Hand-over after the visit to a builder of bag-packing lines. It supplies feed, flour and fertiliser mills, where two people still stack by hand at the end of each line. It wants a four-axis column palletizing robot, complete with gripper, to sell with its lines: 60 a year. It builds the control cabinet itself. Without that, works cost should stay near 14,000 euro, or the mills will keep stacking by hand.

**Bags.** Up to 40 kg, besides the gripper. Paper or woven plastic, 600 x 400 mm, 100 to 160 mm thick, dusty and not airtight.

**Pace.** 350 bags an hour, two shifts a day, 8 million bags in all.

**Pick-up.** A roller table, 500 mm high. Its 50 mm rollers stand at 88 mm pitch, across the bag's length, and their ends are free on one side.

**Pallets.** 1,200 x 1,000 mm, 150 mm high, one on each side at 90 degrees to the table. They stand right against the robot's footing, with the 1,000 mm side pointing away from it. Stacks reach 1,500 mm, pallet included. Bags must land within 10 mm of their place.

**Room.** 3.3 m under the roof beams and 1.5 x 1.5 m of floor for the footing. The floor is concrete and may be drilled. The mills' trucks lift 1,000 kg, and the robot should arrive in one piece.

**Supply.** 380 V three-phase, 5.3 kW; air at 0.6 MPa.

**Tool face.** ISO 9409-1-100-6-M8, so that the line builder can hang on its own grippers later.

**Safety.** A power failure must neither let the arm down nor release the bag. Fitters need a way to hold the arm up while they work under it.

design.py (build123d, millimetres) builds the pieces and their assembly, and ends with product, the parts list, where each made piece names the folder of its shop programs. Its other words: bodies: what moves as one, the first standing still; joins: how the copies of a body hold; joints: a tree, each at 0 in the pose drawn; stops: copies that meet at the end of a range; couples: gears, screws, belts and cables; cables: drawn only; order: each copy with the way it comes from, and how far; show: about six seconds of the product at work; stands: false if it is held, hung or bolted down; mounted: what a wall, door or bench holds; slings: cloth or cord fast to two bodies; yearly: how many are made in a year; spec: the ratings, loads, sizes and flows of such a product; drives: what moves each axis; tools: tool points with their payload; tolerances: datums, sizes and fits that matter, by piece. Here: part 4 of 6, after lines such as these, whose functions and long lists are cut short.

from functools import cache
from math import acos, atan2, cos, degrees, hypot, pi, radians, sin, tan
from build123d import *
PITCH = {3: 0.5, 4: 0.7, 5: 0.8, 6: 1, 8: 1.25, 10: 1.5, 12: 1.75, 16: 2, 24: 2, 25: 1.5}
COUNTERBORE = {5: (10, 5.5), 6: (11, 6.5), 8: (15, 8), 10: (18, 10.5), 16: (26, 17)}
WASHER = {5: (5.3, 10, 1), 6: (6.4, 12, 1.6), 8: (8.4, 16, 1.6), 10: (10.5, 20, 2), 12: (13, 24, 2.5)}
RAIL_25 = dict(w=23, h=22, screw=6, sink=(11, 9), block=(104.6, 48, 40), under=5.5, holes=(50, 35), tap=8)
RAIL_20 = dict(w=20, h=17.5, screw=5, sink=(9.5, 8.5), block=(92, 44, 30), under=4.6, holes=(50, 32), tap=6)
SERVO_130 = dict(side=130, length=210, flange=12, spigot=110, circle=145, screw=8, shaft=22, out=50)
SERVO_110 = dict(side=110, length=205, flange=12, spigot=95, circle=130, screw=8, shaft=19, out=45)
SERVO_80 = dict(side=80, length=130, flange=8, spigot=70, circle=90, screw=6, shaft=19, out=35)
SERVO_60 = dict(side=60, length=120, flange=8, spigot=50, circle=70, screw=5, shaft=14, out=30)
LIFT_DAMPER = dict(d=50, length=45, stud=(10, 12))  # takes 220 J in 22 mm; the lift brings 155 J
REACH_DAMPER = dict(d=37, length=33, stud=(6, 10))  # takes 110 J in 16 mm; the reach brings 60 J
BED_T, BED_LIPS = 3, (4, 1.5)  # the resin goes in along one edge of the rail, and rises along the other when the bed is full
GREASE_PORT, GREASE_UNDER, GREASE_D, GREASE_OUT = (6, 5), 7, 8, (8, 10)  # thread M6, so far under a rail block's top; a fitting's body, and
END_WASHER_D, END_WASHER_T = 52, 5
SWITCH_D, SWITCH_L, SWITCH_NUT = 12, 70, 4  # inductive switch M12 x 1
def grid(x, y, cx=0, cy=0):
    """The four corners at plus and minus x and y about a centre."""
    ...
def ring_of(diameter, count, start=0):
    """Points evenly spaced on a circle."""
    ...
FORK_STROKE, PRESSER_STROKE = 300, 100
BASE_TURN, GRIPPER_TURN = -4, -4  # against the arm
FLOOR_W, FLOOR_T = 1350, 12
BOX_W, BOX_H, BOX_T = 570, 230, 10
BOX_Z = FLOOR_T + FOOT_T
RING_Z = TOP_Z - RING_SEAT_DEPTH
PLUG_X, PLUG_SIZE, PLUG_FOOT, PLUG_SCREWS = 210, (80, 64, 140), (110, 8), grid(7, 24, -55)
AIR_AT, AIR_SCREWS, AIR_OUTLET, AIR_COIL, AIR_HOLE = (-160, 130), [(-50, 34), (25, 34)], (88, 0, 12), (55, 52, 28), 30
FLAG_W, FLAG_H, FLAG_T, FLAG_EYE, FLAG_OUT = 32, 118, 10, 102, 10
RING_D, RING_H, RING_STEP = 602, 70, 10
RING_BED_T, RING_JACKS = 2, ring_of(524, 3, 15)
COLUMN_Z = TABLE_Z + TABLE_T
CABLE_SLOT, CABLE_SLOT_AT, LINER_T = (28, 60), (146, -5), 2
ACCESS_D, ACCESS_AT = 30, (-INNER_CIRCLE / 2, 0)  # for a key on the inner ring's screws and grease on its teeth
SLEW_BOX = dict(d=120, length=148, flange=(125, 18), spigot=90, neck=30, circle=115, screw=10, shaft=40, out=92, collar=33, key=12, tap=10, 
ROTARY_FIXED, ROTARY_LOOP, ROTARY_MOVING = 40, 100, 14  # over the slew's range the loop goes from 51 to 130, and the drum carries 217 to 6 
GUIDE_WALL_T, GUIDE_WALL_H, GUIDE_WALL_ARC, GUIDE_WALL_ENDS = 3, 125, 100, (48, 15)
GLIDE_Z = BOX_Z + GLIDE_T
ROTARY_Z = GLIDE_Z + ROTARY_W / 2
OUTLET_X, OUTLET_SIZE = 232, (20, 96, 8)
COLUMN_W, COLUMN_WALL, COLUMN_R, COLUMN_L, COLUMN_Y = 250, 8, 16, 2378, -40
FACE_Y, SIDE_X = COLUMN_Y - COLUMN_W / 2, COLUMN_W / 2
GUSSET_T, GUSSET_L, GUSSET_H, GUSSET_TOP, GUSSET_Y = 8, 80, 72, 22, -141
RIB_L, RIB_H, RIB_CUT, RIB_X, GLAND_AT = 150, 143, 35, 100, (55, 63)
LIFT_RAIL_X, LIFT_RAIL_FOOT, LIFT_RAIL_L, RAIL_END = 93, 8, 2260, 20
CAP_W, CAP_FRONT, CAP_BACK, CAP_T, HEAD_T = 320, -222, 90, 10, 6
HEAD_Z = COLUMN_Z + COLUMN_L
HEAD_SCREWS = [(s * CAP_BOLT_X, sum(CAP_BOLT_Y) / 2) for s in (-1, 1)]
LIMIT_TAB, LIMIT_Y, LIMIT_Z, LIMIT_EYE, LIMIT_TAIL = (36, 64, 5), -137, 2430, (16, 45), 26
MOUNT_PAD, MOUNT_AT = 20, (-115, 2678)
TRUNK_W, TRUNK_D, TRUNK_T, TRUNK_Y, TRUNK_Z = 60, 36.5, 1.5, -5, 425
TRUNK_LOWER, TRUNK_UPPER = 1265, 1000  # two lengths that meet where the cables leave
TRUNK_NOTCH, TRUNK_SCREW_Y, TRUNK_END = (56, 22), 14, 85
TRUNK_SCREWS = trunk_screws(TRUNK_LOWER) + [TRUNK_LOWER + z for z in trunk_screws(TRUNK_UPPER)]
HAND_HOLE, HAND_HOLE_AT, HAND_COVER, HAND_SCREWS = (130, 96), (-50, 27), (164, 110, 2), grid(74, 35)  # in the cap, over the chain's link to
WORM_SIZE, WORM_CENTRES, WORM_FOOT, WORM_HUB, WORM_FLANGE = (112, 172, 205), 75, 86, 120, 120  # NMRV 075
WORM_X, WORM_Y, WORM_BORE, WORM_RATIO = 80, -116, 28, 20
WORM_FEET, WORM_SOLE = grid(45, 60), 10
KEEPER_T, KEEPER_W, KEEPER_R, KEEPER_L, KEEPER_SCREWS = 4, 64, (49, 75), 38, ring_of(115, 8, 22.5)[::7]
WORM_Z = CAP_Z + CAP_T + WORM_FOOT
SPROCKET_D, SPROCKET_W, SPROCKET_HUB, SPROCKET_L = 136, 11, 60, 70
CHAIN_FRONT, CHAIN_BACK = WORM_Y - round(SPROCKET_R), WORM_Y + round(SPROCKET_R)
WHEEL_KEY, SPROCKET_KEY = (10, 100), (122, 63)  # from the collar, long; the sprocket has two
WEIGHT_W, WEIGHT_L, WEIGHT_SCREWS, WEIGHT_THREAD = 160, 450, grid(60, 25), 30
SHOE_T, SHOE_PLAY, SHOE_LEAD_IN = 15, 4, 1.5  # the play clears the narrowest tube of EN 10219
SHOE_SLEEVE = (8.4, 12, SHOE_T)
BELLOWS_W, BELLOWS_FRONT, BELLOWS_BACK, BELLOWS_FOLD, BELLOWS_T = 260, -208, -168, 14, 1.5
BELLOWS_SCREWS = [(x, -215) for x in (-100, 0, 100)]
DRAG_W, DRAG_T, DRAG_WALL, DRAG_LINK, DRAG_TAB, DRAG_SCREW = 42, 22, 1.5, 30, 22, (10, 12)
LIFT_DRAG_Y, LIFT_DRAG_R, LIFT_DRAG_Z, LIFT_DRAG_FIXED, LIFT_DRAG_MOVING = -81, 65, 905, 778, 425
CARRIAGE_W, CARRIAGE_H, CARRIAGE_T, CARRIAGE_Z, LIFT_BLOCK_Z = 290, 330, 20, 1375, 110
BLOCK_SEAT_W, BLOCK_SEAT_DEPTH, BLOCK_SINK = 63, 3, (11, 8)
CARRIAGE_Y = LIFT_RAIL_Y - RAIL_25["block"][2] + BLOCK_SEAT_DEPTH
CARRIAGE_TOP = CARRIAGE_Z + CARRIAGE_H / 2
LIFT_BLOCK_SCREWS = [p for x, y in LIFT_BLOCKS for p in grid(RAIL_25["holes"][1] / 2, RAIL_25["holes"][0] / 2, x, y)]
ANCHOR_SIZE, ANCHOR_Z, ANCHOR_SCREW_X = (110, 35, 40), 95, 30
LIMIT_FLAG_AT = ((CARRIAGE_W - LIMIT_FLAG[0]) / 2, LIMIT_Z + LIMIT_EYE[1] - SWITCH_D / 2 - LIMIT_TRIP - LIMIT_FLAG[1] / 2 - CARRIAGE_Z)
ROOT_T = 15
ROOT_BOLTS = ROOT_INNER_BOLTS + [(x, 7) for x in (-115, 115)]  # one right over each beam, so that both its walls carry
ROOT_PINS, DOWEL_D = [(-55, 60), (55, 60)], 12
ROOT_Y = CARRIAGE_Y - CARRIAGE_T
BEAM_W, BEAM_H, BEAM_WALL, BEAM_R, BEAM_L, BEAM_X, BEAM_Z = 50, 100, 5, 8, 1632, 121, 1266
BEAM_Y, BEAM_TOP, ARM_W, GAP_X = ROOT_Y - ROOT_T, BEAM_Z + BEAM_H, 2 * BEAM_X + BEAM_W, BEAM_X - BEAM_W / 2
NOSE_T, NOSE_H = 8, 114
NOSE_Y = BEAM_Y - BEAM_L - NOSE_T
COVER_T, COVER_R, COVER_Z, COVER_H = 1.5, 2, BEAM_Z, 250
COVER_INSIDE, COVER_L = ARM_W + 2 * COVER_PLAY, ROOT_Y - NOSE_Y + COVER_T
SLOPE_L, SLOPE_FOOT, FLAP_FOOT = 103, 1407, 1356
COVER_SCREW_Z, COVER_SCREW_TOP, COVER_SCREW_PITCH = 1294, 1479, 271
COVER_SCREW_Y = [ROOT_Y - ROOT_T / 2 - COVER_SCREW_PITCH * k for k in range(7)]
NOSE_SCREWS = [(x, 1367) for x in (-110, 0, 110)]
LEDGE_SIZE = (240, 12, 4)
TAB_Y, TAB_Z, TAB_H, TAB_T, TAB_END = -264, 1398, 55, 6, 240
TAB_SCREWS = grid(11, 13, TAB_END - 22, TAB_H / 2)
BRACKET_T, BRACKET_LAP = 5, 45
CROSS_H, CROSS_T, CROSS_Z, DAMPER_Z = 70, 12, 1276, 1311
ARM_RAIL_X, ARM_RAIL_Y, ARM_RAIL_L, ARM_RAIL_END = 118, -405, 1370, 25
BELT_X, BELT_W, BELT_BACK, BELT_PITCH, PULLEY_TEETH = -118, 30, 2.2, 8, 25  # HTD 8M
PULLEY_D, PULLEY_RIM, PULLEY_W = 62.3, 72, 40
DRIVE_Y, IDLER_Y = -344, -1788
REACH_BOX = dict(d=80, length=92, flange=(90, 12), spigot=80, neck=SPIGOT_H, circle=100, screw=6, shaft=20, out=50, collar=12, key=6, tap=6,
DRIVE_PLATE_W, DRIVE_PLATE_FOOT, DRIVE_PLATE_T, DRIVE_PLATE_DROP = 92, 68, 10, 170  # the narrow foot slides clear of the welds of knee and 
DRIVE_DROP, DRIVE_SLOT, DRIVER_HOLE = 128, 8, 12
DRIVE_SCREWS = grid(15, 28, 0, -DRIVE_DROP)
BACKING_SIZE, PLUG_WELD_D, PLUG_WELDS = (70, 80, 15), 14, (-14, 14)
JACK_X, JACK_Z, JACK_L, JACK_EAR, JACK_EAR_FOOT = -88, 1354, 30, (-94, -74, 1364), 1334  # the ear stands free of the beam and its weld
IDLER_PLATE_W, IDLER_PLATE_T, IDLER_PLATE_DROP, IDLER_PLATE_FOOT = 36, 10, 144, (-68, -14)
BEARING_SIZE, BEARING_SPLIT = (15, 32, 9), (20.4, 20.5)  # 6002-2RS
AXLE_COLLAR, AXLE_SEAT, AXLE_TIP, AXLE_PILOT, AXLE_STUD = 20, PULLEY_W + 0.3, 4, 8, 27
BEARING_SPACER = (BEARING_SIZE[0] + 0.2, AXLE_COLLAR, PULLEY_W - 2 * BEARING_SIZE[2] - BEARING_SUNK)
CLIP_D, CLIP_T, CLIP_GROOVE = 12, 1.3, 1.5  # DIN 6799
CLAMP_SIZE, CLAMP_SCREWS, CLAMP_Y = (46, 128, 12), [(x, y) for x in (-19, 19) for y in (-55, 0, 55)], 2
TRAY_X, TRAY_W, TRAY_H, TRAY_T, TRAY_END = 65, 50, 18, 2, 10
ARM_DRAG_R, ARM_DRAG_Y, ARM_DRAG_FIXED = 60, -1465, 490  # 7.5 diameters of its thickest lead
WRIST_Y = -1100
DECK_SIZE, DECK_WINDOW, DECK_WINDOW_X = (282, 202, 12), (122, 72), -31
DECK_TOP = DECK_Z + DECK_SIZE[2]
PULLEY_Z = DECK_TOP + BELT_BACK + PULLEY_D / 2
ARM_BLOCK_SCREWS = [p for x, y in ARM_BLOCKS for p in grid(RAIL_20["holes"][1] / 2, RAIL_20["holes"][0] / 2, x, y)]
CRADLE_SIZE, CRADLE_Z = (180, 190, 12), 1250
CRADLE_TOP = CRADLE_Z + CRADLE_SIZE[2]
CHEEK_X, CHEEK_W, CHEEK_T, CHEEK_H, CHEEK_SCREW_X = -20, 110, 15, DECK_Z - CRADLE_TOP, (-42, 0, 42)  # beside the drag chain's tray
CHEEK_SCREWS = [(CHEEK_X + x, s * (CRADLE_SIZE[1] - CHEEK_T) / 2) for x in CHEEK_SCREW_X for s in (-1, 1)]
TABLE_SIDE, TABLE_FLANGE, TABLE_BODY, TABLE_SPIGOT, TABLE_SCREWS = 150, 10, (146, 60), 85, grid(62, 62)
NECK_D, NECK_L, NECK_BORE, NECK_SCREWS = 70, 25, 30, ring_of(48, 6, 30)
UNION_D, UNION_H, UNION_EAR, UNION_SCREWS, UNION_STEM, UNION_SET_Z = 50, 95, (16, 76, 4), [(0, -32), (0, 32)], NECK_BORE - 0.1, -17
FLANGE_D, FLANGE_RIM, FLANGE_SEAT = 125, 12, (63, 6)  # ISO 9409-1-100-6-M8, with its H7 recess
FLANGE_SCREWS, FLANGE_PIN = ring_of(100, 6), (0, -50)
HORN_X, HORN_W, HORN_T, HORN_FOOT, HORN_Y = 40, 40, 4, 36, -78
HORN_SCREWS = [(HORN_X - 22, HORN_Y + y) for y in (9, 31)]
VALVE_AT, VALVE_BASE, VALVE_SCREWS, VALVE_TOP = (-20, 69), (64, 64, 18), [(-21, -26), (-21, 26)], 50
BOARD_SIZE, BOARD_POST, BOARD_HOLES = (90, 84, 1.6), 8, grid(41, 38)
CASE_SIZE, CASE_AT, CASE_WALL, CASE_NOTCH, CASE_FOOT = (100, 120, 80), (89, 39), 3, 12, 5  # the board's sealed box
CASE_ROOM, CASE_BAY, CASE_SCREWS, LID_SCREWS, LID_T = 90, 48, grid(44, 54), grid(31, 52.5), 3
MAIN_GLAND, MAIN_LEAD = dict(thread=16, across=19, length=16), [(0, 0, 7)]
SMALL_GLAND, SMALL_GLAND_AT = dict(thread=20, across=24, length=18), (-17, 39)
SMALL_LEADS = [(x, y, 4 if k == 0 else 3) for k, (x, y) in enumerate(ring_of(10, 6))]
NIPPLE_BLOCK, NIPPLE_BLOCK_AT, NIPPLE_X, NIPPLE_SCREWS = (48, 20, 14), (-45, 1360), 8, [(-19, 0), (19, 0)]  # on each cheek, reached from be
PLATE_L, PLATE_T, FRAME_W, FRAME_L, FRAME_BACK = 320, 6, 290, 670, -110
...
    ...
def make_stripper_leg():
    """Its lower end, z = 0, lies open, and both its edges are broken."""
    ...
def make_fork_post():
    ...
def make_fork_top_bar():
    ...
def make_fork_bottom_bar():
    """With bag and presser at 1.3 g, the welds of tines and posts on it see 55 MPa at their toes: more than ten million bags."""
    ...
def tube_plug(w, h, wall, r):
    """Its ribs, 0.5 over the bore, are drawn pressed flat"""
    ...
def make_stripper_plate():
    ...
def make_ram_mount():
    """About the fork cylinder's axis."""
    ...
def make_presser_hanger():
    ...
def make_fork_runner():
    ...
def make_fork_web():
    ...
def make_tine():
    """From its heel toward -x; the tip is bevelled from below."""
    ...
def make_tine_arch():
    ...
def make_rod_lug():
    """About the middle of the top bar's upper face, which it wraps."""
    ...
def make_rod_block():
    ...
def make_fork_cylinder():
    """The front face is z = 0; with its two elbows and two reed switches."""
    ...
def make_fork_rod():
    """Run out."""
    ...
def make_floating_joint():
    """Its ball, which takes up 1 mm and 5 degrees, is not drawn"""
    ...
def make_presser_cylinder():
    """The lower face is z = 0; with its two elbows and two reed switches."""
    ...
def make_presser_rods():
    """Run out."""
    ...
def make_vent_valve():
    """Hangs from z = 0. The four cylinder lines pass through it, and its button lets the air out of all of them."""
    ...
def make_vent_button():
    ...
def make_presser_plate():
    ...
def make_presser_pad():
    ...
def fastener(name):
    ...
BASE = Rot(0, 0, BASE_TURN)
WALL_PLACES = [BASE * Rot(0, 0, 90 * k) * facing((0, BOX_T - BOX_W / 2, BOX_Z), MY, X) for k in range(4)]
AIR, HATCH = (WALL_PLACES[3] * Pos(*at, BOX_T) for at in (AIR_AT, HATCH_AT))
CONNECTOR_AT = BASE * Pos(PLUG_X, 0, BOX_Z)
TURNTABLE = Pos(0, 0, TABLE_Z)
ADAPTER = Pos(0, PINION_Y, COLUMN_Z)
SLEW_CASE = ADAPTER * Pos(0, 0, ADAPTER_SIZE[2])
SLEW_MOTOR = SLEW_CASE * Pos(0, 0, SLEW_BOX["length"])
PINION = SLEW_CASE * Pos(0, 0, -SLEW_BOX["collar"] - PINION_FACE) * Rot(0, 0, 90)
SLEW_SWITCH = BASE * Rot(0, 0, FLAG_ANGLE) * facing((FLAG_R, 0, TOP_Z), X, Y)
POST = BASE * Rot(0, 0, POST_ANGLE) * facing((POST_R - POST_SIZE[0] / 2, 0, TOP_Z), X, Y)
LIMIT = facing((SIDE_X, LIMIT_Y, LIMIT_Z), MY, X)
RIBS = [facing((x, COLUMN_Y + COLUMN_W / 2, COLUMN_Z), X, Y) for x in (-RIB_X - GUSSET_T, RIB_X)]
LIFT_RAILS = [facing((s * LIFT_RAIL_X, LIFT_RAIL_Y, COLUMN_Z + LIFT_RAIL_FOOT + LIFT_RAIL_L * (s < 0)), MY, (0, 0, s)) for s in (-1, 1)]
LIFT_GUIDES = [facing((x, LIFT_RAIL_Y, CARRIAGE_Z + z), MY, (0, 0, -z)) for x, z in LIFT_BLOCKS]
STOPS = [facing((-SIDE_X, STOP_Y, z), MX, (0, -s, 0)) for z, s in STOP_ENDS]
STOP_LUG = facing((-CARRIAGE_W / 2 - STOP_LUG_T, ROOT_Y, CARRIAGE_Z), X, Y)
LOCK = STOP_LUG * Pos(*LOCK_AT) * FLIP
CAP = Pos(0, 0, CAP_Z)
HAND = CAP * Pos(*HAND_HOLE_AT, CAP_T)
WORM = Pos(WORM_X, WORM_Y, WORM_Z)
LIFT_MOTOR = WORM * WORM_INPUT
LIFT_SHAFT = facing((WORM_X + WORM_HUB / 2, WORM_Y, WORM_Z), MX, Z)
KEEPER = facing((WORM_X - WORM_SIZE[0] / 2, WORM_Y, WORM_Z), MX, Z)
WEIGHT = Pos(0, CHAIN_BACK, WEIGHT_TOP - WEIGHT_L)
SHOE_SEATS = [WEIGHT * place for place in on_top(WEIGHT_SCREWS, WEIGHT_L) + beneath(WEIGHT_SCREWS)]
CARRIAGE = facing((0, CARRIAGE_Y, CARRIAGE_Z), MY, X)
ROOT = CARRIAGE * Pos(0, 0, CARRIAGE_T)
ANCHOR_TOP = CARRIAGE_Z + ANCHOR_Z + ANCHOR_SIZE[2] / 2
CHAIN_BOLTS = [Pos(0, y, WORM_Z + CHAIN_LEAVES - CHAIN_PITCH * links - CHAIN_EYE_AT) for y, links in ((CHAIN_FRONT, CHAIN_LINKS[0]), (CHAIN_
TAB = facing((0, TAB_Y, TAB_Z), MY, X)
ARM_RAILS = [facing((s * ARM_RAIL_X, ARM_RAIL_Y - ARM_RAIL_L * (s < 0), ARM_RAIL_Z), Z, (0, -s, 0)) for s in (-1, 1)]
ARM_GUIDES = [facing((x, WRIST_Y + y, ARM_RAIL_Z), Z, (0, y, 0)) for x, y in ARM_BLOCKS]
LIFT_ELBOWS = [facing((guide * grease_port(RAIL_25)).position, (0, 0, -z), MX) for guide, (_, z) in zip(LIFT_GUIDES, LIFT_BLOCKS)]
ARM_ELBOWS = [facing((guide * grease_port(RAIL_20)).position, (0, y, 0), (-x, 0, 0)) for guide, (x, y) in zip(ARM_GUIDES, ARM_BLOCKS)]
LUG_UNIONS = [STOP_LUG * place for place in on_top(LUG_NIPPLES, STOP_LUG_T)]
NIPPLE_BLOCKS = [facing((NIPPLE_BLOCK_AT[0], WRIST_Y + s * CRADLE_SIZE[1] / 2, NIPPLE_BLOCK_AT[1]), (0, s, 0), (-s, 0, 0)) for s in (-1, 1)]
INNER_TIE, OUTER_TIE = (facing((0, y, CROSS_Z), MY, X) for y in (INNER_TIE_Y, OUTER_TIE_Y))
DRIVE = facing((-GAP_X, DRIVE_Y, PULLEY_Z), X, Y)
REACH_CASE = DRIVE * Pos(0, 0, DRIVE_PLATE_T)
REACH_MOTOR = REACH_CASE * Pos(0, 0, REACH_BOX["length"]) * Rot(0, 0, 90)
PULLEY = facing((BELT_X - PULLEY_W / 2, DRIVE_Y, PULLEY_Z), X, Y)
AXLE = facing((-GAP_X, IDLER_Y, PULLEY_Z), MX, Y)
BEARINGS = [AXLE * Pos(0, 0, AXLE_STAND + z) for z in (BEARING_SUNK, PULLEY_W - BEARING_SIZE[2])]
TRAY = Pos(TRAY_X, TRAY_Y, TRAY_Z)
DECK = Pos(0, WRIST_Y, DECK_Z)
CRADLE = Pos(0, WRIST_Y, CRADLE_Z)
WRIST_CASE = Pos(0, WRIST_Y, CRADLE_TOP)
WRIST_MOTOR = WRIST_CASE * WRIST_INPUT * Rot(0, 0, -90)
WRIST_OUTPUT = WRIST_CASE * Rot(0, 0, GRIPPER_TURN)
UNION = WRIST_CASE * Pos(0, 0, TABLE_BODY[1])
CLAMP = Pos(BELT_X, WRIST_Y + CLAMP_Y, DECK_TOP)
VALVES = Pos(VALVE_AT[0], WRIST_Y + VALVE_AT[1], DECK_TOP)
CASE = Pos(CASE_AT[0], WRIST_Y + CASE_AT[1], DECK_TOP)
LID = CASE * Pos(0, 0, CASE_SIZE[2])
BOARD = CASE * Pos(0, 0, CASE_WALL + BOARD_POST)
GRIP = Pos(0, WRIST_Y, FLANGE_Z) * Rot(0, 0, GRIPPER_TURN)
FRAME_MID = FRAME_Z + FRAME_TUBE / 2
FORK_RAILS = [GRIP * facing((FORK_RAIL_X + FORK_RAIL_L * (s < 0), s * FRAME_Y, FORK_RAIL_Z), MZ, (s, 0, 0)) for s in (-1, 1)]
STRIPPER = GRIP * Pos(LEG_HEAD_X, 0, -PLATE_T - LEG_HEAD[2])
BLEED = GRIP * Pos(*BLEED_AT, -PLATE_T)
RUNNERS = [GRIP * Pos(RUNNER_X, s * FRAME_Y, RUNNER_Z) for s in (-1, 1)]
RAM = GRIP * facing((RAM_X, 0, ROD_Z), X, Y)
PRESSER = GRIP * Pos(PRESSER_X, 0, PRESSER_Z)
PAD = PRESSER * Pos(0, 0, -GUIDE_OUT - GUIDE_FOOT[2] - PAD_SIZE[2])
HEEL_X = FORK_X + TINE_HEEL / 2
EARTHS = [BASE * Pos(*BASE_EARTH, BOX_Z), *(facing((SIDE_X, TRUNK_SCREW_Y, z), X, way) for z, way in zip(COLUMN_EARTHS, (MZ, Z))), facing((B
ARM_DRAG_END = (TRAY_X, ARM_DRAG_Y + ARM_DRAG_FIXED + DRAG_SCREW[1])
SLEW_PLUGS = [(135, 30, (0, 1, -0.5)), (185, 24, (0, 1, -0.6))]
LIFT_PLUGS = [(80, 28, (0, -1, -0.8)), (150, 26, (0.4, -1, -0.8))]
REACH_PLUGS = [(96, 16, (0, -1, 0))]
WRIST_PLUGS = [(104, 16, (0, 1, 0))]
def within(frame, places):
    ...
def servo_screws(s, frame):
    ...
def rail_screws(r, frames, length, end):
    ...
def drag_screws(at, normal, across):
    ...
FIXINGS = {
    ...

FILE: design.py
    "Head screw": ("ISO4017 M10x16", "column", beneath(HEAD_SCREWS, HEAD_Z)),
    "Hand cover screw": ("ISO7380 M5x10", "column", within(HAND, on_top(HAND_SCREWS, HAND_COVER[2]))),
    "Worm box washer": ("ISO7089 M10", "column", within(CAP, on_top(CAP_SCREWS, CAP_T + WORM_SOLE))),
    "Worm box screw, thread lock": ("ISO4017 M10x20", "column", within(CAP, on_top(CAP_SCREWS, CAP_T + WORM_SOLE + WASHER[10][2]))),
    "Keeper screw": ("ISO7380 M8x16", "column", within(KEEPER, on_top(KEEPER_SCREWS, KEEPER_T))),
    "Lift servo screw": ("ISO4762 M8x25", "column", servo_screws(SERVO_130, LIFT_MOTOR)),
    "Sprocket screw, thread lock": ("ISO4762 M10x25", "lift sprocket", [LIFT_SHAFT * Pos(0, 0, WORM_HUB + SPROCKET_L + END_WASHER_T)]),
    "Trunking screw": ("ISO7380 M4x8", "column", [facing((SIDE_X + TRUNK_D, TRUNK_SCREW_Y, TRUNK_Z + z), X) for z in TRUNK_SCREWS]),
    "Bellows top screw, thread lock": ("ISO7380 M4x6", "column", beneath(BELLOWS_SCREWS, HEAD_Z - BELLOWS_T)),
    "Bellows foot screw": ("ISO7380 M4x8", "arm", on_top(BELLOWS_SCREWS, CARRIAGE_TOP + BELLOWS_T)),
    "Lift drag fixed screw": ("ISO7380 M4x8", "column", drag_screws((SIDE_X + DRAG_WALL, LIFT_DRAG_Y, LIFT_DRAG_TOP + DRAG_SCREW[1]), X, Y)),
    "Lift drag moving screw": ("ISO7380 M4x6", "arm", drag_screws((BRACKET_X - DRAG_WALL, LIFT_DRAG_Y, LIFT_DRAG_Z + LIFT_DRAG_MOVING + DRAG_SCREW[1]), MX, Y)),
    "Shoe washer": ("ISO7089 M8", "counterweight", [seat * Pos(0, 0, SHOE_T) for seat in SHOE_SEATS]),
    "Shoe screw": ("ISO4762 M8x30", "counterweight", [seat * Pos(0, 0, SHOE_T + WASHER[8][2]) for seat in SHOE_SEATS]),
    "Weight lock nut": ("ISO4032 M12", "counterweight", [WEIGHT * Pos(0, 0, WEIGHT_L)]),
    "Chain lock nut": ("ISO4032 M12", "arm", [Pos(0, CHAIN_FRONT, ANCHOR_TOP)]),
    "Chain nut": ("ISO4032 M12", "arm", [Pos(0, CHAIN_FRONT, ANCHOR_TOP - ANCHOR_SIZE[2]) * FLIP]),
    "Anchor screw": ("ISO4762 M10x25", "arm", within(CARRIAGE, on_top(ANCHOR_SCREWS, CARRIAGE_T - COUNTERBORE[10][1]))),
    "Flag screw": ("ISO4762 M5x25", "arm", within(CARRIAGE, on_top(CARRIAGE_FLAG_SCREWS, CARRIAGE_T - COUNTERBORE[5][1]))),
    "Lift block screw": ("ISO4762 M6x16", "arm", within(CARRIAGE, on_top(LIFT_BLOCK_SCREWS, CARRIAGE_T - BLOCK_SINK[1]))),
    "Root dowel": ("ISO2338 12x30", "arm", within(ROOT, on_top(ROOT_PINS, -ROOT_T))),
    "Root screw": ("ISO4762 M12x30", "arm", within(ROOT, on_top(ROOT_BOLTS, ROOT_T))),
    "Bracket screw": ("ISO7380 M5x12", "arm", within(TAB, on_top(TAB_SCREWS, TAB_T))),
    "Arm rail screw": ("ISO4762 M5x20", "arm", rail_screws(RAIL_20, ARM_RAILS, ARM_RAIL_L, ARM_RAIL_END)),
    "Reach reducer screw": ("ISO7380 M6x20", "arm", within(DRIVE, beneath(ring_of(REACH_BOX["circle"], 4, 45)))),
    "Reach servo screw": ("ISO4762 M6x20", "arm", servo_screws(SERVO_80, REACH_MOTOR)),
    "Drive plate washer": ("ISO7089 M10", "arm", within(DRIVE, on_top(DRIVE_SCREWS, DRIVE_PLATE_T))),
    "Drive plate screw": ("ISO4762 M10x30", "arm", within(DRIVE, on_top(DRIVE_SCREWS, DRIVE_PLATE_T + WASHER[10][2]))),
    "Belt jack screw": (f"ISO4762 M6x{JACK_L}", "arm", [facing((JACK_X, DRIVE_Y - DRIVE_PLATE_FOOT / 2 - JACK_L, JACK_Z), MY)]),
    "Pulley set screw": ("ISO4026 M6x12", "drive pulley", [PULLEY * facing((0, REACH_BOX["shaft"] / 2 + 12, PULLEY_W / 2), Y)]),
    "Axle washer": ("ISO7089 M12", "arm", [AXLE * Pos(0, 0, -IDLER_PLATE_T) * FLIP]),
    "Axle nut": ("ISO4032 M12", "arm", [AXLE * Pos(0, 0, -IDLER_PLATE_T - WASHER[12][2]) * FLIP]),
    "Tray screw, thread lock": ("ISO7380 M5x8", "arm", within(TRAY, on_top([(0, -y) for y in TRAY_SCREWS], TRAY_T))),
    "Tray clinch nut": ("CLINCH M4", "arm", drag_screws((*ARM_DRAG_END, TRAY_Z), MZ, X)),
    "Arm drag fixed screw": ("ISO7380 M4x6", "arm", drag_screws((*ARM_DRAG_END, TRAY_Z + TRAY_T + DRAG_WALL), Z, X)),
    "Arm drag moving screw": ("ISO7380 M4x6", "trolley", drag_screws((TRAY_X, WRIST_Y + HORN_Y + DRAG_SCREW[1], HORN_TOP + DRAG_WALL), Z, X)),
    "Cover screw": ("ISO7380 M5x8", "arm", [facing((s * (COVER_INSIDE / 2 + COVER_T), y, z), (s, 0, 0)) for s in (-1, 1) for y, z in [(y, COVER_SCREW_Z) for y in COVER_SCREW_Y] + [(COVER_SCREW_Y[0], COVER_SCREW_TOP)]]
                    + [facing((x, NOSE_Y - COVER_T, z), MY) for x, z in NOSE_SCREWS]),
    "Deck screw": ("ISO4762 M5x12", "trolley", within(DECK, on_top(ARM_BLOCK_SCREWS, DECK_SIZE[2] - COUNTERBORE[5][1]))),
    "Cheek top screw": ("ISO4762 M6x20", "trolley", within(DECK, on_top(CHEEK_SCREWS, DECK_SIZE[2] - COUNTERBORE[6][1]))),
    "Cheek foot screw": ("ISO4762 M6x20", "trolley", within(CRADLE, beneath(CHEEK_SCREWS, COUNTERBORE[6][1]))),
    "Wrist reducer screw": ("ISO4762 M8x20", "trolley", within(WRIST_CASE, on_top(TABLE_SCREWS, TABLE_FLANGE))),
    "Wrist servo screw": ("ISO4762 M5x20", "trolley", servo_screws(SERVO_60, WRIST_MOTOR)),
    "Union screw": ("ISO4762 M4x10", "trolley", within(UNION, on_top(UNION_SCREWS, UNION_EAR[2]))),
    "Union set screw": ("ISO4026 M4x20", "gripper", [WRIST_OUTPUT * UNION_SET * Pos(0, 0, 20 - (NECK_D - UNION_STEM) / 2)]),
    "Belt clamp screw": ("ISO4762 M4x20", "trolley", within(CLAMP, on_top(CLAMP_SCREWS, CLAMP_SIZE[2]))),
    "Horn screw, thread lock": ("ISO4762 M5x12", "trolley", within(DECK, on_top(HORN_SCREWS, DECK_SIZE[2] + HORN_T))),
    "Valve screw": ("ISO4762 M4x25", "trolley", within(VALVES, on_top(VALVE_SCREWS, VALVE_BASE[2]))),
    "Nipple block screw": ("ISO4762 M4x25", "trolley", [seat * place for seat in NIPPLE_BLOCKS for place in on_top(NIPPLE_SCREWS, NIPPLE_BLOCK[2])]),
    "Box screw": ("ISO4762 M4x12", "trolley", within(CASE, on_top(CASE_SCREWS, CASE_FOOT))),
    "Board screw": ("ISO4762 M3x8", "trolley", within(BOARD, on_top(BOARD_HOLES, BOARD_SIZE[2]))),
    "Lid screw": ("ISO7380 M4x12", "trolley", within(LID, on_top(LID_SCREWS, LID_T))),
    "Neck screw": ("ISO4762 M6x16", "gripper", within(GRIP, beneath(NECK_SCREWS, FLANGE_SEAT[1] + COUNTERBORE[6][1]))),
    "Flange dowel": ("ISO2338 8x16", "gripper", within(GRIP, on_top([FLANGE_PIN], -PLATE_T))),
    "Flange screw, thread lock": ("ISO4762 M8x16", "gripper", within(GRIP, beneath(FLANGE_SCREWS, -PLATE_T))),
    "Fork rail screw": ("ISO4762 M5x16", "gripper", rail_screws(RAIL_20, FORK_RAILS, FORK_RAIL_L, RAIL_END)),
    "Stripper screw, thread lock": ("ISO4762 M6x14", "gripper", within(STRIPPER, beneath(LEG_HEAD_SCREWS))),
    "Vent valve screw": ("ISO4762 M5x10", "gripper", within(BLEED, beneath(BLEED_SCREWS, -BLEED_EAR[2]))),
    "Fork cylinder screw": ("ISO4762 M6x20", "gripper", within(RAM, on_top(RAM_SCREWS, MOUNT_T))),
    "Presser washer": ("ISO7089 M6", "gripper", [PRESSER * facing((x, -PRESSER_BODY[1] / 2 - HANGER_T, z), MY) for x, z in PRESSER_SCREWS]),
    "Presser cylinder screw": ("ISO4762 M6x16", "gripper", [PRESSER * facing((x, -PRESSER_BODY[1] / 2 - HANGER_T - WASHER[6][2], z), MY) for x, z in PRESSER_SCREWS]),
    "Presser plate screw": ("ISO10642 M6x16", "presser", within(PAD, beneath(PAD_SCREWS))),
    "Runner washer": ("ISO7089 M5", "fork", [r * place for r in RUNNERS for place in beneath(RUNNER_SCREWS)]),
    "Runner screw": ("ISO4762 M5x14", "fork", [r * place for r in RUNNERS for place in beneath(RUNNER_SCREWS, -WASHER[5][2])]),
    "Rod block screw, thread lock": ("ISO4762 M8x16", "fork", [GRIP * facing((FORK_X, s * (LUG_Y + LUG_T), ROD_Z), (0, s, 0)) for s in (-1, 1)]),
    "Rod nut": ("ISO4032 M10x1.25", "fork", [GRIP * facing((FORK_X + ROD_BLOCK / 2, 0, ROD_Z), X, Y)]),
}

PLACES = {
    "Floor plate": [BASE],
    "Base foot": [BASE * Pos(0, 0, FLOOR_T)],
    "Base wall": WALL_PLACES[:3],
    "Service wall": WALL_PLACES[3:],
    "Base hatch": [HATCH],
    "Base top": [BASE * Pos(0, 0, BOX_Z + BOX_H)],
    "Stop post": [POST],
    "Switch post": [SLEW_SWITCH],
    "Proximity switch": [SLEW_SWITCH * Pos(0, FLAG_EYE, -FLAG_OUT), LIMIT * Pos(*LIMIT_EYE, -LIMIT_TAIL)],
    "Switch nut": [frame * Pos(*eye, z) for frame, eye, t in ((SLEW_SWITCH, (0, FLAG_EYE), FLAG_T), (LIMIT, LIMIT_EYE, LIMIT_TAB[2])) for z in (-SWITCH_NUT, t)],
    "Base connector": [CONNECTOR_AT],
    "Air unit": [AIR],
    "Air grommet": [AIR * Pos(*AIR_OUTLET[:2])],
    "Connector grommet": [BASE * facing((OUTLET_X, PLUG_SIZE[1] / 2, ROTARY_Z), Y, X)],
    "Glide floor": [BASE * Pos(0, 0, BOX_Z)],
    "Guide wall": [BASE * Rot(0, 0, ROTARY_FIXED) * facing((GUIDE_WALL_R + GUIDE_WALL_T, 0, GLIDE_Z), MX, Y)],
    "Slew drum": [BASE * Pos(0, 0, DRUM_Z)],
    "Rotary drag chain": [BASE * Pos(0, 0, ROTARY_Z)],
    "Lead clamp": within(BASE, [WALL_SEATS[1], DRUM_SEATS[1]]),
    "Earth lug": EARTHS,
    "Slewing bearing inner ring": [BASE * Pos(0, 0, RING_Z)],
    "Slewing bearing outer ring": [Pos(0, 0, RING_Z + RING_STEP)],
    "Slewing bearing seal": [Pos(0, 0, RING_Z + RING_STEP - 5)],
    **{name: [TURNTABLE * Pos(0, 0, -RING_BED_T)] for name in ("Inner dam", "Outer dam", "Ring bed")},
    "Turntable": [TURNTABLE],
    "Slot grommet": [Pos(*CABLE_SLOT_AT, COLUMN_Z)],
    "Access plug": [Pos(*ACCESS_AT, COLUMN_Z)],
    "Slew dog": [Pos(*DOG_AT, COLUMN_Z) * Rot(0, 0, degrees(atan2(DOG_AT[1], DOG_AT[0])) - 90)],
    "Column": [Pos(0, COLUMN_Y, COLUMN_Z)],
    "Foot gusset": [facing((SIDE_X, GUSSET_Y, COLUMN_Z), MY, X), facing((-SIDE_X, GUSSET_Y - GUSSET_T, COLUMN_Z), Y, MX)],
    "Motor rib": RIBS,
    "Cable gland": [RIBS[1] * Pos(*GLAND_AT, GUSSET_T)],
    "Column head": [Pos(0, 0, HEAD_Z)],
    "Limit tab": [LIMIT],
    "Cable mount": [facing((SIDE_X, *MOUNT_AT), X, Y)],
    "Slew adapter": [ADAPTER],
    "Slew reducer": [SLEW_CASE],
    "Slew reducer output": [SLEW_CASE * Rot(0, 0, 90)],
    "Slew reducer input": [SLEW_MOTOR],
    "Slew servo": [SLEW_MOTOR],
    "Slew servo rotor": [SLEW_MOTOR],
    "Pinion": [PINION],
    "End washer": [PINION * FLIP, LIFT_SHAFT * Pos(0, 0, WORM_HUB + SPROCKET_L)],
    **{name: [place * Pos(0, 0, -BED_T) for place in LIFT_RAILS] for name in ("Lift rail dam", "Lift rail bed")},
    "Lift rail": LIFT_RAILS,
    "Lift rail block": LIFT_GUIDES,
    "Grease elbow": LIFT_ELBOWS + ARM_ELBOWS,
    "Grease union": LUG_UNIONS,
    "Grease nipple": within(STOP_LUG, beneath(LUG_NIPPLES)),
    "Nipple block": NIPPLE_BLOCKS,
    "Stop block": STOPS,
    "Buffer": within(POST, POST_BUFFERS),
    "Lift damper": [s * STOP_DAMPER for s in STOPS],
    "Reach damper": [INNER_TIE * Pos(0, DAMPER_Z - CROSS_Z, CROSS_T), OUTER_TIE * Pos(0, DAMPER_Z - CROSS_Z) * FLIP],
    "Cap plate": [CAP],
    "Hand cover": [HAND],
    "Worm gearbox": [WORM],
    "Worm gearbox cap": [WORM * facing((0, 4 - WORM_SIZE[1] / 2, WORM_CENTRES), MY)],
    "Worm gearbox wheel": [LIFT_SHAFT * Pos(0, 0, WORM_HUB / 2)],
    "Worm gearbox worm": [LIFT_MOTOR],
    "Lift servo": [LIFT_MOTOR],
    "Lift servo rotor": [LIFT_MOTOR],
    "Lift shaft": [LIFT_SHAFT],

    "Wheel key": [LIFT_SHAFT * key_seat(1, *WHEEL_KEY)],
    "Sprocket key": [LIFT_SHAFT * key_seat(side, *SPROCKET_KEY) for side in (1, -1)],
    "Sprocket": [LIFT_SHAFT * Pos(0, 0, WORM_HUB)],
    "Chain keeper": [KEEPER],
    "Lift chain": [facing((0, WORM_Y, WORM_Z), MX, Z)],
    "Counterweight": [WEIGHT],
    "Weight shoe": within(WEIGHT, [Rot(0, 180, 0), Pos(0, 0, WEIGHT_L)]),
    "Shoe sleeve": SHOE_SEATS,
    "Chain bolt": CHAIN_BOLTS,
    "Trunking spacer": [facing((SIDE_X, TRUNK_SCREW_Y, TRUNK_Z + z), X) for z in TRUNK_SCREWS],
    "Lower trunking": [facing((SIDE_X + TRUNK_D, TRUNK_Y, TRUNK_Z), MX, Y)],
    "Upper trunking": [facing((SIDE_X + TRUNK_D, TRUNK_Y, TRUNK_Z + TRUNK_LOWER), MX, Y)],
    "Bellows": [Pos(0, 0, CARRIAGE_TOP)],
    "Lift drag chain": [facing((SIDE_X + DRAG_T / 2 + LIFT_DRAG_R, LIFT_DRAG_Y, LIFT_DRAG_Z), MY, X)],
    "Carriage plate": [CARRIAGE],
    "Chain anchor": [facing((0, CARRIAGE_Y, CARRIAGE_Z + ANCHOR_Z), Y, X)],
    "Stop lug": [STOP_LUG],
    "Arm lock": [LOCK],
    "Arm lock pin": [LOCK],
    "Limit flag": [CARRIAGE * Pos(*LIMIT_FLAG_AT) * FLIP],
    "Root plate": [ROOT],
    "Belt beam": [Pos(-BEAM_X, BEAM_Y, BEAM_Z + BEAM_H / 2)],
    "Tray beam": [Pos(BEAM_X, BEAM_Y, BEAM_Z + BEAM_H / 2)],
    "Backing plate": [facing((-GAP_X - BEAM_WALL - BACKING_SIZE[2], DRIVE_Y, PULLEY_Z - DRIVE_DROP), X, Y)],
    "Arm knee": [facing((x, BEAM_Y, BEAM_TOP), MX, MY) for x in (GUSSET_T - GAP_X, GAP_X)],
    "Inner tie": [INNER_TIE],
    "Outer tie": [OUTER_TIE],
    "Nose plate": [facing((0, NOSE_Y + NOSE_T, BEAM_Z), MY, X)],
    "Idler plate": [facing((-GAP_X, IDLER_Y, PULLEY_Z), X, Y)],
    "Bracket tab": [TAB * Pos(TAB_X, 0)],
    "Drag bracket": [facing((TAB_END - BRACKET_LAP, TAB_Y, TAB_Z), Y, X)],
    "Arm cover": [facing((0, ROOT_Y, COVER_TOP), MZ, MX)],
    "Cover nose": [facing((0, NOSE_Y - COVER_T, FLAP_FOOT), Y, Z)],
    "Cover ledge": [Pos(0, NOSE_Y + LEDGE_SIZE[1] / 2, BEAM_Z + NOSE_H)],
    **{name: [place * Pos(0, 0, -BED_T) for place in ARM_RAILS] for name in ("Arm rail dam", "Arm rail bed")},
    "Arm rail": ARM_RAILS,
    "Arm rail block": ARM_GUIDES,
    "Drive plate": [DRIVE],
    "Reach reducer": [REACH_CASE],
    "Reach reducer output": [REACH_CASE],
    "Reach reducer input": [REACH_MOTOR],
    "Reach servo": [REACH_MOTOR],
    "Reach servo rotor": [REACH_MOTOR],
    "Drive pulley": [PULLEY],
    "Idler axle": [AXLE],
    "Idler pulley": [AXLE * Pos(0, 0, AXLE_STAND) * Rot(0, 0, 180)],
    "Idler bearing inner ring": BEARINGS,
    "Idler bearing outer ring": BEARINGS,
    "Bearing spacer": [BEARINGS[0] * Pos(0, 0, BEARING_SIZE[2])],
    "Axle clip": [AXLE * Pos(0, 0, AXLE_STAND + AXLE_SEAT + CLIP_GROOVE - CLIP_T)],
    "Toothed belt": [facing((BELT_X, (DRIVE_Y + IDLER_Y) / 2, PULLEY_Z), X, Y)],
    "Belt clamp": [CLAMP],
    "Chain tray": [TRAY],
    "Arm drag chain": [facing((TRAY_X, ARM_DRAG_Y, ARM_DRAG_Z), MX, Z)],
    "Trolley deck": [DECK],
    "Trolley cheek": [facing((CHEEK_X, WRIST_Y + y, CRADLE_TOP + CHEEK_H / 2), MY, X) for y in (CHEEK_T - CRADLE_SIZE[1] / 2, CRADLE_SIZE[1] / 2)],
    "Wrist plate": [CRADLE],
    "Wrist reducer": [WRIST_CASE],
    "Wrist reducer output": [WRIST_OUTPUT],
    "Wrist reducer input": [WRIST_MOTOR],
    "Wrist servo": [WRIST_MOTOR],
    "Wrist servo rotor": [WRIST_MOTOR],
    "Rotary union": [UNION],
    "Rotary union rotor": [UNION * Rot(0, 0, GRIPPER_TURN)],
    "Chain horn": [Pos(HORN_X, WRIST_Y + HORN_Y, DECK_TOP)],
    "Valve block": [VALVES],
    "Junction box": [CASE],
    "Junction box lid": [LID],
    "Junction box seal": [LID],
    "Main gland": [CASE * MAIN_GLAND_SEAT],
    "Six-way gland": [CASE * SMALL_GLAND_SEAT],
    "Junction board": [BOARD],
    "Tool flange": [GRIP],
    "Centring ring": [GRIP],
    "Gripper plate": [GRIP * Pos(0, 0, -PLATE_T)],
    "Frame side": [GRIP * facing((FRAME_BACK, s * FRAME_Y, FRAME_MID), X, Y) for s in (-1, 1)],
    "Frame end": [GRIP * facing((x, FRAME_TUBE - FRAME_W / 2, FRAME_MID), Y, X) for x in (FRAME_BACK + FRAME_TUBE / 2, FRAME_BACK + FRAME_L - FRAME_TUBE / 2)],
    "Frame plug": [GRIP * facing((x, s * FRAME_Y, FRAME_MID), way, Y) for x, way in ((FRAME_BACK, MX), (FRAME_BACK + FRAME_L, X)) for s in (-1, 1)],
    "Stripper head": [STRIPPER],
    "Stripper leg": [GRIP * Pos(LEG_X, s * LEG_Y, LEG_Z) for s in (-1, 1)],
    "Stripper plate": [GRIP * facing((LEG_X - LEG_TUBE / 2 - STRIPPER_T, 0, LEG_Z), X, Y)],
    "Ram mount": [RAM],
    "Presser hanger": [GRIP * facing((0, -PRESSER_BODY[1] / 2, 0), MY, X)],
    "Fork rail": FORK_RAILS,
    "Rail pad": FORK_RAILS,
    "Fork rail block": [GRIP * facing((RUNNER_X + x, s * FRAME_Y, FORK_RAIL_Z), MZ, X) for x in FORK_BLOCKS for s in (-1, 1)],
    "Fork runner": RUNNERS,
    "Fork post": [GRIP * Pos(FORK_X, s * FRAME_Y, RUNNER_Z - FORK_POST_L) for s in (-1, 1)],
    "Fork top bar": [GRIP * facing((FORK_X, LEG_TUBE / 2 - FRAME_Y, RUNNER_Z - BAR_H / 2), Y, X)],
    "Fork bottom bar": [GRIP * facing((FORK_X, -FORK_BAR_L / 2, FORK_BAR_Z + BAR_H / 2), Y, X)],
    "Bar plug": [GRIP * facing((FORK_X, s * FORK_BAR_L / 2, FORK_BAR_Z + BAR_H / 2), (0, s, 0), X) for s in (-1, 1)],
    "Fork web": [GRIP * facing((FORK_X - LEG_TUBE / 2, s * FRAME_Y + WEB_T / 2, RUNNER_Z), MY, MX) for s in (-1, 1)],
    "Tine": [GRIP * facing((HEEL_X, k * TINE_PITCH + TINE_T / 2, FORK_BAR_Z - TINE_RISE), MY, X) for k in (-1, 0, 1)],
    "Tine arch": [GRIP * facing((FORK_X - ARCH_T / 2, s * TINE_PITCH / 2, FORK_BAR_Z), X, Y) for s in (-1, 1)],
    "Rod lug": [GRIP * facing((FORK_X, y, RUNNER_Z), MY, X) for y in (-LUG_Y, LUG_Y + LUG_T)],
    "Rod block": [GRIP * Pos(FORK_X, 0, ROD_Z)],
    "Rod shim": [GRIP * facing((FORK_X, s * ROD_BLOCK_L / 2, ROD_Z), (0, s, 0)) for s in (-1, 1)],
    "Vent valve": [BLEED],
    "Vent valve button": [BLEED * facing((-BLEED_SIZE[0] / 2, 0, BLEED_OUT), MX)],
    "Fork cylinder": [RAM],
    "Fork cylinder rod": [RAM],
    "Floating joint": [RAM * Pos(0, 0, RAM_OUT + FORK_STROKE)],
    "Presser cylinder": [PRESSER],
    "Presser cylinder rods": [PRESSER],
    "Presser plate": [PAD],
    "Presser pad": [PAD],
    **{name: places for name, (_, _, places) in FIXINGS.items()},
}


def placed(name, piece=None):
    """The copies of a piece, or of a standard fastener."""
    piece = piece or fastener(FIXINGS[name][0])
    return [place * piece for place in PLACES[name]]


if __name__ == "__main__":
    assembly = Compound(children=[
        *placed("Floor plate", make_floor_plate()),  # Floor plate
        *placed("Base foot", make_base_foot()),  # Base foot
        *placed("Base wall", make_base_wall()),  # Base wall
        *placed("Service wall", make_service_wall()),  # Service wall
        *placed("Base hatch", make_base_hatch()),  # Base hatch
        *placed("Base top", make_base_top()),  # Base top
        *placed("Stop post", make_stop_post()),  # Stop post
        *placed("Switch post", make_switch_post()),  # Switch post
        *placed("Proximity switch", make_switch()),  # Proximity switch
        *placed("Switch nut", make_switch_nut()),  # Switch nut
        *placed("Base connector", make_base_connector()),  # Base connector
        *placed("Air unit", make_air_unit()),  # Air unit
        *placed("Air grommet", make_air_grommet()),  # Air grommet
        *placed("Connector grommet", make_connector_grommet()),  # Connector grommet
        *placed("Glide floor", make_glide_floor()),  # Glide floor
        *placed("Guide wall", make_guide_wall()),  # Guide wall
        *placed("Slew drum", make_slew_drum()),  # Slew drum
        *placed("Rotary drag chain", make_rotary_chain()),  # Rotary drag chain
        *placed("Lead clamp", make_lead_clamp()),  # Lead clamp
        *placed("Earth lug", make_earth_lug()),  # Earth lug
        *placed("Slewing bearing inner ring", make_inner_ring()),  # Slewing bearing inner ring
        *placed("Slewing bearing outer ring", make_outer_ring()),  # Slewing bearing outer ring
        *placed("Slewing bearing seal", make_ring_seal()),  # Slewing bearing seal
        *placed("Inner dam", make_inner_dam()),  # Inner dam
        *placed("Outer dam", make_outer_dam()),  # Outer dam
        *placed("Ring bed", make_ring_bed()),  # Ring bed
        *placed("Turntable", make_turntable()),  # Turntable
        *placed("Slot grommet", make_slot_grommet()),  # Slot grommet
        *placed("Access plug", make_access_plug()),  # Access plug
        *placed("Slew dog", make_slew_dog()),  # Slew dog
        *placed("Column", make_column()),  # Column
        *placed("Foot gusset", make_foot_gusset()),  # Foot gusset
        *placed("Motor rib", make_motor_rib()),  # Motor rib
        *placed("Cable gland", make_gland()),  # Cable gland
        *placed("Column head", make_column_head()),  # Column head
        *placed("Limit tab", make_limit_tab()),  # Limit tab
        *placed("Cable mount", make_cable_mount()),  # Cable mount
        *placed("Slew adapter", make_slew_adapter()),  # Slew adapter
        *placed("Slew reducer", planetary_case(SLEW_BOX)),  # Slew reducer
        *placed("Slew reducer output", planetary_output(SLEW_BOX)),  # Slew reducer output
        *placed("Slew reducer input", input_shaft(SERVO_110, sun_steps(SLEW_BOX))),  # Slew reducer input
        *placed("Slew servo", servo_case(SERVO_110, SLEW_PLUGS)),  # Slew servo
        *placed("Slew servo rotor", servo_rotor(SERVO_110)),  # Slew servo rotor
        *placed("Pinion", make_pinion()),  # Pinion
        *placed("End washer", make_end_washer()),  # End washer
        *placed("Lift rail dam", make_lift_rail_dam()),  # Lift rail dam
        *placed("Lift rail bed", rail_bed(RAIL_25, LIFT_RAIL_L, RAIL_END)),  # Lift rail bed
        *placed("Lift rail", rail(RAIL_25, LIFT_RAIL_L, RAIL_END)),  # Lift rail
        *placed("Lift rail block", rail_block(RAIL_25)),  # Lift rail block
        *placed("Grease elbow", make_grease_elbow()),  # Grease elbow
        *placed("Grease union", make_grease_union()),  # Grease union
        *placed("Grease nipple", make_grease_nipple()),  # Grease nipple
        *placed("Nipple block", make_nipple_block()),  # Nipple block
        *placed("Stop block", make_stop_block()),  # Stop block
        *placed("Buffer", make_buffer()),  # Buffer
        *placed("Lift damper", damper(LIFT_DAMPER)),  # Lift damper
        *placed("Reach damper", damper(REACH_DAMPER)),  # Reach damper
        *placed("Cap plate", make_cap_plate()),  # Cap plate
        *placed("Hand cover", make_hand_cover()),  # Hand cover
        *placed("Worm gearbox", make_worm_case()),  # Worm gearbox
        *placed("Worm gearbox cap", make_worm_seal()),  # Worm gearbox cap
        *placed("Worm gearbox wheel", make_worm_wheel()),  # Worm gearbox wheel
        *placed("Worm gearbox worm", make_worm()),  # Worm gearbox worm
        *placed("Lift servo", servo_case(SERVO_130, LIFT_PLUGS)),  # Lift servo
        *placed("Lift servo rotor", servo_rotor(SERVO_130)),  # Lift servo rotor
        *placed("Lift shaft", make_lift_shaft()),  # Lift shaft
        *placed("Wheel key", key(WHEEL_KEY[1])),  # Wheel key
        *placed("Sprocket key", key(SPROCKET_KEY[1])),  # Sprocket key
        *placed("Sprocket", make_sprocket()),  # Sprocket
        *placed("Chain keeper", make_chain_keeper()),  # Chain keeper
        *placed("Lift chain", make_lift_chain()),  # Lift chain
        *placed("Counterweight", make_counterweight()),  # Counterweight
        *placed("Weight shoe", make_weight_shoe()),  # Weight shoe
        *placed("Shoe sleeve", sleeve(*SHOE_SLEEVE)),  # Shoe sleeve
        *placed("Chain bolt", make_chain_bolt()),  # Chain bolt
        *placed("Trunking spacer", spacer(4, TRUNK_D - TRUNK_T)),  # Trunking spacer
        *placed("Lower trunking", make_lower_trunking()),  # Lower trunking
        *placed("Upper trunking", make_upper_trunking()),  # Upper trunking
        *placed("Bellows", make_bellows()),  # Bellows
        *placed("Lift drag chain", drag_chain(LIFT_DRAG_R, LIFT_DRAG_FIXED, LIFT_DRAG_MOVING, False)),  # Lift drag chain
        *placed("Carriage plate", make_carriage_plate()),  # Carriage plate
        *placed("Chain anchor", make_chain_anchor()),  # Chain anchor
        *placed("Stop lug", make_stop_lug()),  # Stop lug
        *placed("Arm lock", make_arm_lock()),  # Arm lock
        *placed("Arm lock pin", make_arm_lock_pin()),  # Arm lock pin
        *placed("Limit flag", make_limit_flag()),  # Limit flag
        *placed("Root plate", make_root_plate()),  # Root plate
        *placed("Belt beam", make_belt_beam()),  # Belt beam
        *placed("Tray beam", make_tray_beam()),  # Tray beam
        *placed("Backing plate", make_backing_plate()),  # Backing plate
        *placed("Arm knee", make_arm_knee()),  # Arm knee
        *placed("Inner tie", make_inner_tie()),  # Inner tie
        *placed("Outer tie", make_outer_tie()),  # Outer tie
        *placed("Nose plate", make_nose_plate()),  # Nose plate
        *placed("Idler plate", make_idler_plate()),  # Idler plate
        *placed("Bracket tab", make_bracket_tab()),  # Bracket tab
        *placed("Drag bracket", make_drag_bracket()),  # Drag bracket
        *placed("Arm cover", make_arm_cover()),  # Arm cover
        *placed("Cover nose", make_cover_nose()),  # Cover nose
        *placed("Cover ledge", make_cover_ledge()),  # Cover ledge
        *placed("Arm rail dam", make_arm_rail_dam()),  # Arm rail dam
        *placed("Arm rail bed", rail_bed(RAIL_20, ARM_RAIL_L, ARM_RAIL_END)),  # Arm rail bed
        *placed("Arm rail", rail(RAIL_20, ARM_RAIL_L, ARM_RAIL_END)),  # Arm rail
        *placed("Arm rail block", rail_block(RAIL_20)),  # Arm rail block
        *placed("Drive plate", make_drive_plate()),  # Drive plate
        *placed("Reach reducer", planetary_case(REACH_BOX)),  # Reach reducer
        *placed("Reach reducer output", planetary_output(REACH_BOX)),  # Reach reducer output
        *placed("Reach reducer input", input_shaft(SERVO_80, sun_steps(REACH_BOX))),  # Reach reducer input
        *placed("Reach servo", servo_case(SERVO_80, REACH_PLUGS)),  # Reach servo
        *placed("Reach servo rotor", servo_rotor(SERVO_80)),  # Reach servo rotor
        *placed("Drive pulley", make_drive_pulley()),  # Drive pulley
        *placed("Idler axle", make_idler_axle()),  # Idler axle
        *placed("Idler pulley", make_idler_pulley()),  # Idler pulley
        *placed("Idler bearing inner ring", sleeve(BEARING_SIZE[0], BEARING_SPLIT[0], BEARING_SIZE[2])),  # Idler bearing inner ring
        *placed("Idler bearing outer ring", sleeve(BEARING_SPLIT[1], *BEARING_SIZE[1:])),  # Idler bearing outer ring
        *placed("Bearing spacer", sleeve(*BEARING_SPACER)),  # Bearing spacer
        *placed("Axle clip", make_clip()),  # Axle clip
        *placed("Toothed belt", make_belt()),  # Toothed belt
        *placed("Belt clamp", make_belt_clamp()),  # Belt clamp
        *placed("Chain tray", make_chain_tray()),  # Chain tray
        *placed("Arm drag chain", drag_chain(ARM_DRAG_R, ARM_DRAG_FIXED, WRIST_Y + HORN_Y - ARM_DRAG_Y, True)),  # Arm drag chain
        *placed("Trolley deck", make_trolley_deck()),  # Trolley deck
        *placed("Trolley cheek", make_trolley_cheek()),  # Trolley cheek
        *placed("Wrist plate", make_wrist_plate()),  # Wrist plate
        *placed("Wrist reducer", make_wrist_case()),  # Wrist reducer
        *placed("Wrist reducer output", make_wrist_output()),  # Wrist reducer output
        *placed("Wrist reducer input", input_shaft(SERVO_60, WRIST_PINION)),  # Wrist reducer input
        *placed("Wrist servo", servo_case(SERVO_60, WRIST_PLUGS)),  # Wrist servo
        *placed("Wrist servo rotor", servo_rotor(SERVO_60)),  # Wrist servo rotor
        *placed("Rotary union", make_union_stator()),  # Rotary union
        *placed("Rotary union rotor", make_union_rotor()),  # Rotary union rotor
        *placed("Chain horn", make_chain_horn()),  # Chain horn
        *placed("Valve block", make_valve_block()),  # Valve block
        *placed("Junction box", make_junction_box()),  # Junction box
        *placed("Junction box lid", make_junction_box_lid()),  # Junction box lid
        *placed("Junction box seal", make_junction_box_seal()),  # Junction box seal
        *placed("Main gland", box_gland(MAIN_GLAND, MAIN_LEAD)),  # Main gland
        *placed("Six-way gland", box_gland(SMALL_GLAND, SMALL_LEADS)),  # Six-way gland
        *placed("Junction board", make_junction_board()),  # Junction board
        *placed("Tool flange", make_tool_flange()),  # Tool flange
        *placed("Centring ring", make_centring_ring()),  # Centring ring
        *placed("Gripper plate", make_gripper_plate()),  # Gripper plate
        *placed("Frame side", make_frame_side()),  # Frame side
        *placed("Frame end", make_frame_end()),  # Frame end
        *placed("Frame plug", tube_plug(FRAME_TUBE, FRAME_TUBE, FRAME_WALL, TUBE_R)),  # Frame plug
        *placed("Stripper head", make_stripper_head()),  # Stripper head
        *placed("Stripper leg", make_stripper_leg()),  # Stripper leg
        *placed("Stripper plate", make_stripper_plate()),  # Stripper plate
        *placed("Ram mount", make_ram_mount()),  # Ram mount
        *placed("Presser hanger", make_presser_hanger()),  # Presser hanger
        *placed("Fork rail", rail(RAIL_20, FORK_RAIL_L, RAIL_END)),  # Fork rail
        *placed("Rail pad", make_rail_pad()),  # Rail pad
        *placed("Fork rail block", rail_block(RAIL_20, nipple=True)),  # Fork rail block
        *placed("Fork runner", make_fork_runner()),  # Fork runner
        *placed("Fork post", make_fork_post()),  # Fork post
        *placed("Fork top bar", make_fork_top_bar()),  # Fork top bar
        *placed("Fork bottom bar", make_fork_bottom_bar()),  # Fork bottom bar
        *placed("Bar plug", tube_plug(LEG_TUBE, BAR_H, BAR_WALL, THICK_TUBE_R)),  # Bar plug
        *placed("Fork web", make_fork_web()),  # Fork web
        *placed("Tine", make_tine()),  # Tine
        *placed("Tine arch", make_tine_arch()),  # Tine arch
        *placed("Rod lug", make_rod_lug()),  # Rod lug
        *placed("Rod block", make_rod_block()),  # Rod block
        *placed("Rod shim", sleeve(*ROD_SHIM)),  # Rod shim
        *placed("Fork cylinder", make_fork_cylinder()),  # Fork cylinder
        *placed("Fork cylinder rod", make_fork_rod()),  # Fork cylinder rod
        *placed("Floating joint", make_floating_joint()),  # Floating joint
        *placed("Presser cylinder", make_presser_cylinder()),  # Presser cylinder
        *placed("Presser cylinder rods", make_presser_rods()),  # Presser cylinder rods

        *placed("Presser plate", make_presser_plate()),  # Presser plate
        *placed("Presser pad", make_presser_pad()),  # Presser pad
        *placed("Vent valve", make_vent_valve()),  # Vent valve
        *placed("Vent valve button", make_vent_button()),  # Vent valve button
        *placed("Foot bolt"),  # Foot bolt
        *placed("Levelling bolt"),  # Levelling bolt
        *placed("Levelling nut"),  # Levelling nut
        *placed("Connector screw"),  # Connector screw
        *placed("Hatch screw"),  # Hatch screw
        *placed("Air unit screw"),  # Air unit screw
        *placed("Base earth screw"),  # Base earth screw
        *placed("Rotary chain fixed screw"),  # Rotary chain fixed screw
        *placed("Wall clamp screw"),  # Wall clamp screw
        *placed("Rotary chain moving screw"),  # Rotary chain moving screw
        *placed("Drum clamp screw"),  # Drum clamp screw
        *placed("Column earth washer"),  # Column earth washer
        *placed("Column earth screw"),  # Column earth screw
        *placed("Arm earth screw"),  # Arm earth screw
        *placed("Inner ring screw"),  # Inner ring screw
        *placed("Plumbing set screw"),  # Plumbing set screw
        *placed("Turntable screw"),  # Turntable screw
        *placed("Dog screw"),  # Dog screw
        *placed("Slew reducer screw"),  # Slew reducer screw
        *placed("Adapter washer"),  # Adapter washer
        *placed("Adapter screw"),  # Adapter screw
        *placed("Slew servo screw"),  # Slew servo screw
        *placed("Pinion screw, thread lock"),  # Pinion screw, thread lock
        *placed("Lift rail screw"),  # Lift rail screw
        *placed("Stop block screw"),  # Stop block screw
        *placed("Stop lug screw"),  # Stop lug screw
        *placed("Cap bolt"),  # Cap bolt
        *placed("Cap nut"),  # Cap nut
        *placed("Head screw"),  # Head screw
        *placed("Hand cover screw"),  # Hand cover screw
        *placed("Worm box washer"),  # Worm box washer
        *placed("Worm box screw, thread lock"),  # Worm box screw, thread lock
        *placed("Keeper screw"),  # Keeper screw
        *placed("Lift servo screw"),  # Lift servo screw
        *placed("Sprocket screw, thread lock"),  # Sprocket screw, thread lock
        *placed("Trunking screw"),  # Trunking screw
        *placed("Bellows top screw, thread lock"),  # Bellows top screw, thread lock
        *placed("Bellows foot screw"),  # Bellows foot screw
        *placed("Lift drag fixed screw"),  # Lift drag fixed screw
        *placed("Lift drag moving screw"),  # Lift drag moving screw
        *placed("Shoe washer"),  # Shoe washer
        *placed("Shoe screw"),  # Shoe screw
        *placed("Weight lock nut"),  # Weight lock nut
        *placed("Chain lock nut"),  # Chain lock nut
        *placed("Chain nut"),  # Chain nut
        *placed("Anchor screw"),  # Anchor screw
        *placed("Flag screw"),  # Flag screw
        *placed("Lift block screw"),  # Lift block screw
        *placed("Root dowel"),  # Root dowel
        *placed("Root screw"),  # Root screw
        *placed("Bracket screw"),  # Bracket screw
        *placed("Arm rail screw"),  # Arm rail screw
        *placed("Reach reducer screw"),  # Reach reducer screw
        *placed("Reach servo screw"),  # Reach servo screw
        *placed("Drive plate washer"),  # Drive plate washer
        *placed("Drive plate screw"),  # Drive plate screw
        *placed("Belt jack screw"),  # Belt jack screw
        *placed("Pulley set screw"),  # Pulley set screw
        *placed("Axle washer"),  # Axle washer
        *placed("Axle nut"),  # Axle nut
        *placed("Tray screw, thread lock"),  # Tray screw, thread lock
        *placed("Tray clinch nut"),  # Tray clinch nut
        *placed("Arm drag fixed screw"),  # Arm drag fixed screw
        *placed("Arm drag moving screw"),  # Arm drag moving screw
        *placed("Cover screw"),  # Cover screw
        *placed("Deck screw"),  # Deck screw
        *placed("Cheek top screw"),  # Cheek top screw
        *placed("Cheek foot screw"),  # Cheek foot screw
        *placed("Wrist reducer screw"),  # Wrist reducer screw
        *placed("Wrist servo screw"),  # Wrist servo screw
        *placed("Union screw"),  # Union screw
        *placed("Union set screw"),  # Union set screw
        *placed("Belt clamp screw"),  # Belt clamp screw
        *placed("Horn screw, thread lock"),  # Horn screw, thread lock
        *placed("Valve screw"),  # Valve screw
        *placed("Nipple block screw"),  # Nipple block screw
        *placed("Box screw"),  # Box screw
        *placed("Board screw"),  # Board screw
        *placed("Lid screw"),  # Lid screw
        *placed("Neck screw"),  # Neck screw
        *placed("Flange dowel"),  # Flange dowel
        *placed("Flange screw, thread lock"),  # Flange screw, thread lock
        *placed("Fork rail screw"),  # Fork rail screw
        *placed("Stripper screw, thread lock"),  # Stripper screw, thread lock
        *placed("Vent valve screw"),  # Vent valve screw
        *placed("Fork cylinder screw"),  # Fork cylinder screw
        *placed("Presser washer"),  # Presser washer
        *placed("Presser cylinder screw"),  # Presser cylinder screw
        *placed("Presser plate screw"),  # Presser plate screw
        *placed("Runner washer"),  # Runner washer
        *placed("Runner screw"),  # Runner screw
        *placed("Rod block screw, thread lock"),  # Rod block screw, thread lock
        *placed("Rod nut"),  # Rod nut
    ])


# ================================================================ the product
def each(*names):
    return [f"{name}-{k + 1}" for name in names for k in range(len(PLACES[name]))]


def spot(place, point=(0, 0, 0)):
    return [round(v, 2) for v in (place * Pos(*point)).position]


def pointing(place, way=Z):
    return [round(v, 4) for v in (place * Pos(*way)).position - place.position]


def tapped(places, d, depth, pitch=None, male=False):
    return [{"male": male, "d": d, "pitch": pitch or PITCH[d], "from": spot(p), "to": spot(p, (0, 0, -depth))} for p in places]


def bought(name, grams, finish, material="steel", threads=(), **more):
    return {"bought": name, "grams": grams, "finish": finish, "material": material, **({"threads": list(threads)} if threads else {}), **more}


def servo(piece, name, case, rotor):
    name += ", thermal protector, multi-turn absolute encoder"
    return {piece: bought(name, case, "black paint"), piece + " rotor": bought(name, rotor, "steel")}


def servo_threads(s, at):
    return tapped([at * Pos(x, y) for x, y in ring_of(s["circle"], 4, 45)], s["screw"], 16)


def planetary(piece, name, g, case, output, hub):
    holes = tapped(beneath(ring_of(g["circle"], 4, 45)), g["screw"], g["flange"][1]) + servo_threads(g["servo"], Pos(0, 0, g["length"]))
    return {piece: bought(name, case, "blackened steel", threads=holes), piece + " input": bought(name, hub, "steel"),
            piece + " output": bought(name, output, "steel", threads=tapped(beneath([(0, 0)], -g["out"]), g["tap"], 24))}


def guide_block(name, r, grams, port=True):
    screws = tapped(on_top(grid(r["holes"][0] / 2, r["holes"][1] / 2), r["block"][2]), r["screw"], r["tap"])
    return bought(name, grams, "blackened steel", threads=screws + tapped([grease_port(r)] * port, GREASE_PORT[0], GREASE_PORT[1] + 2))


def grease_fitting(name, grams):
    return bought(name, grams, "nickel", "brass", tapped([Pos()], *GREASE_PORT, male=True))


def gland_thread(g, seat=Pos(), male=True):
    return tapped([seat], g["thread"], CASE_WALL + male, 1.5, male)


def hex_spacer(d, length, grams):
    return bought(f"hexagon spacer M{d} x {length:g}, male and female", grams, "zinc steel",
                  threads=tapped([Pos()], d, 1.5 * d, male=True) + tapped([Pos(0, 0, length)], d, min(2.5 * d, length - 2)))


STEEL, ALUMINIUM = "mild steel S235", "aluminium 6061-T6"
ORANGE, BLACK, WHITE, SILVER, ZINC = "#f4691a paint", "#2c3136 paint", "#e4e7e9 paint", "#b6bbc0 paint", "zinc steel"
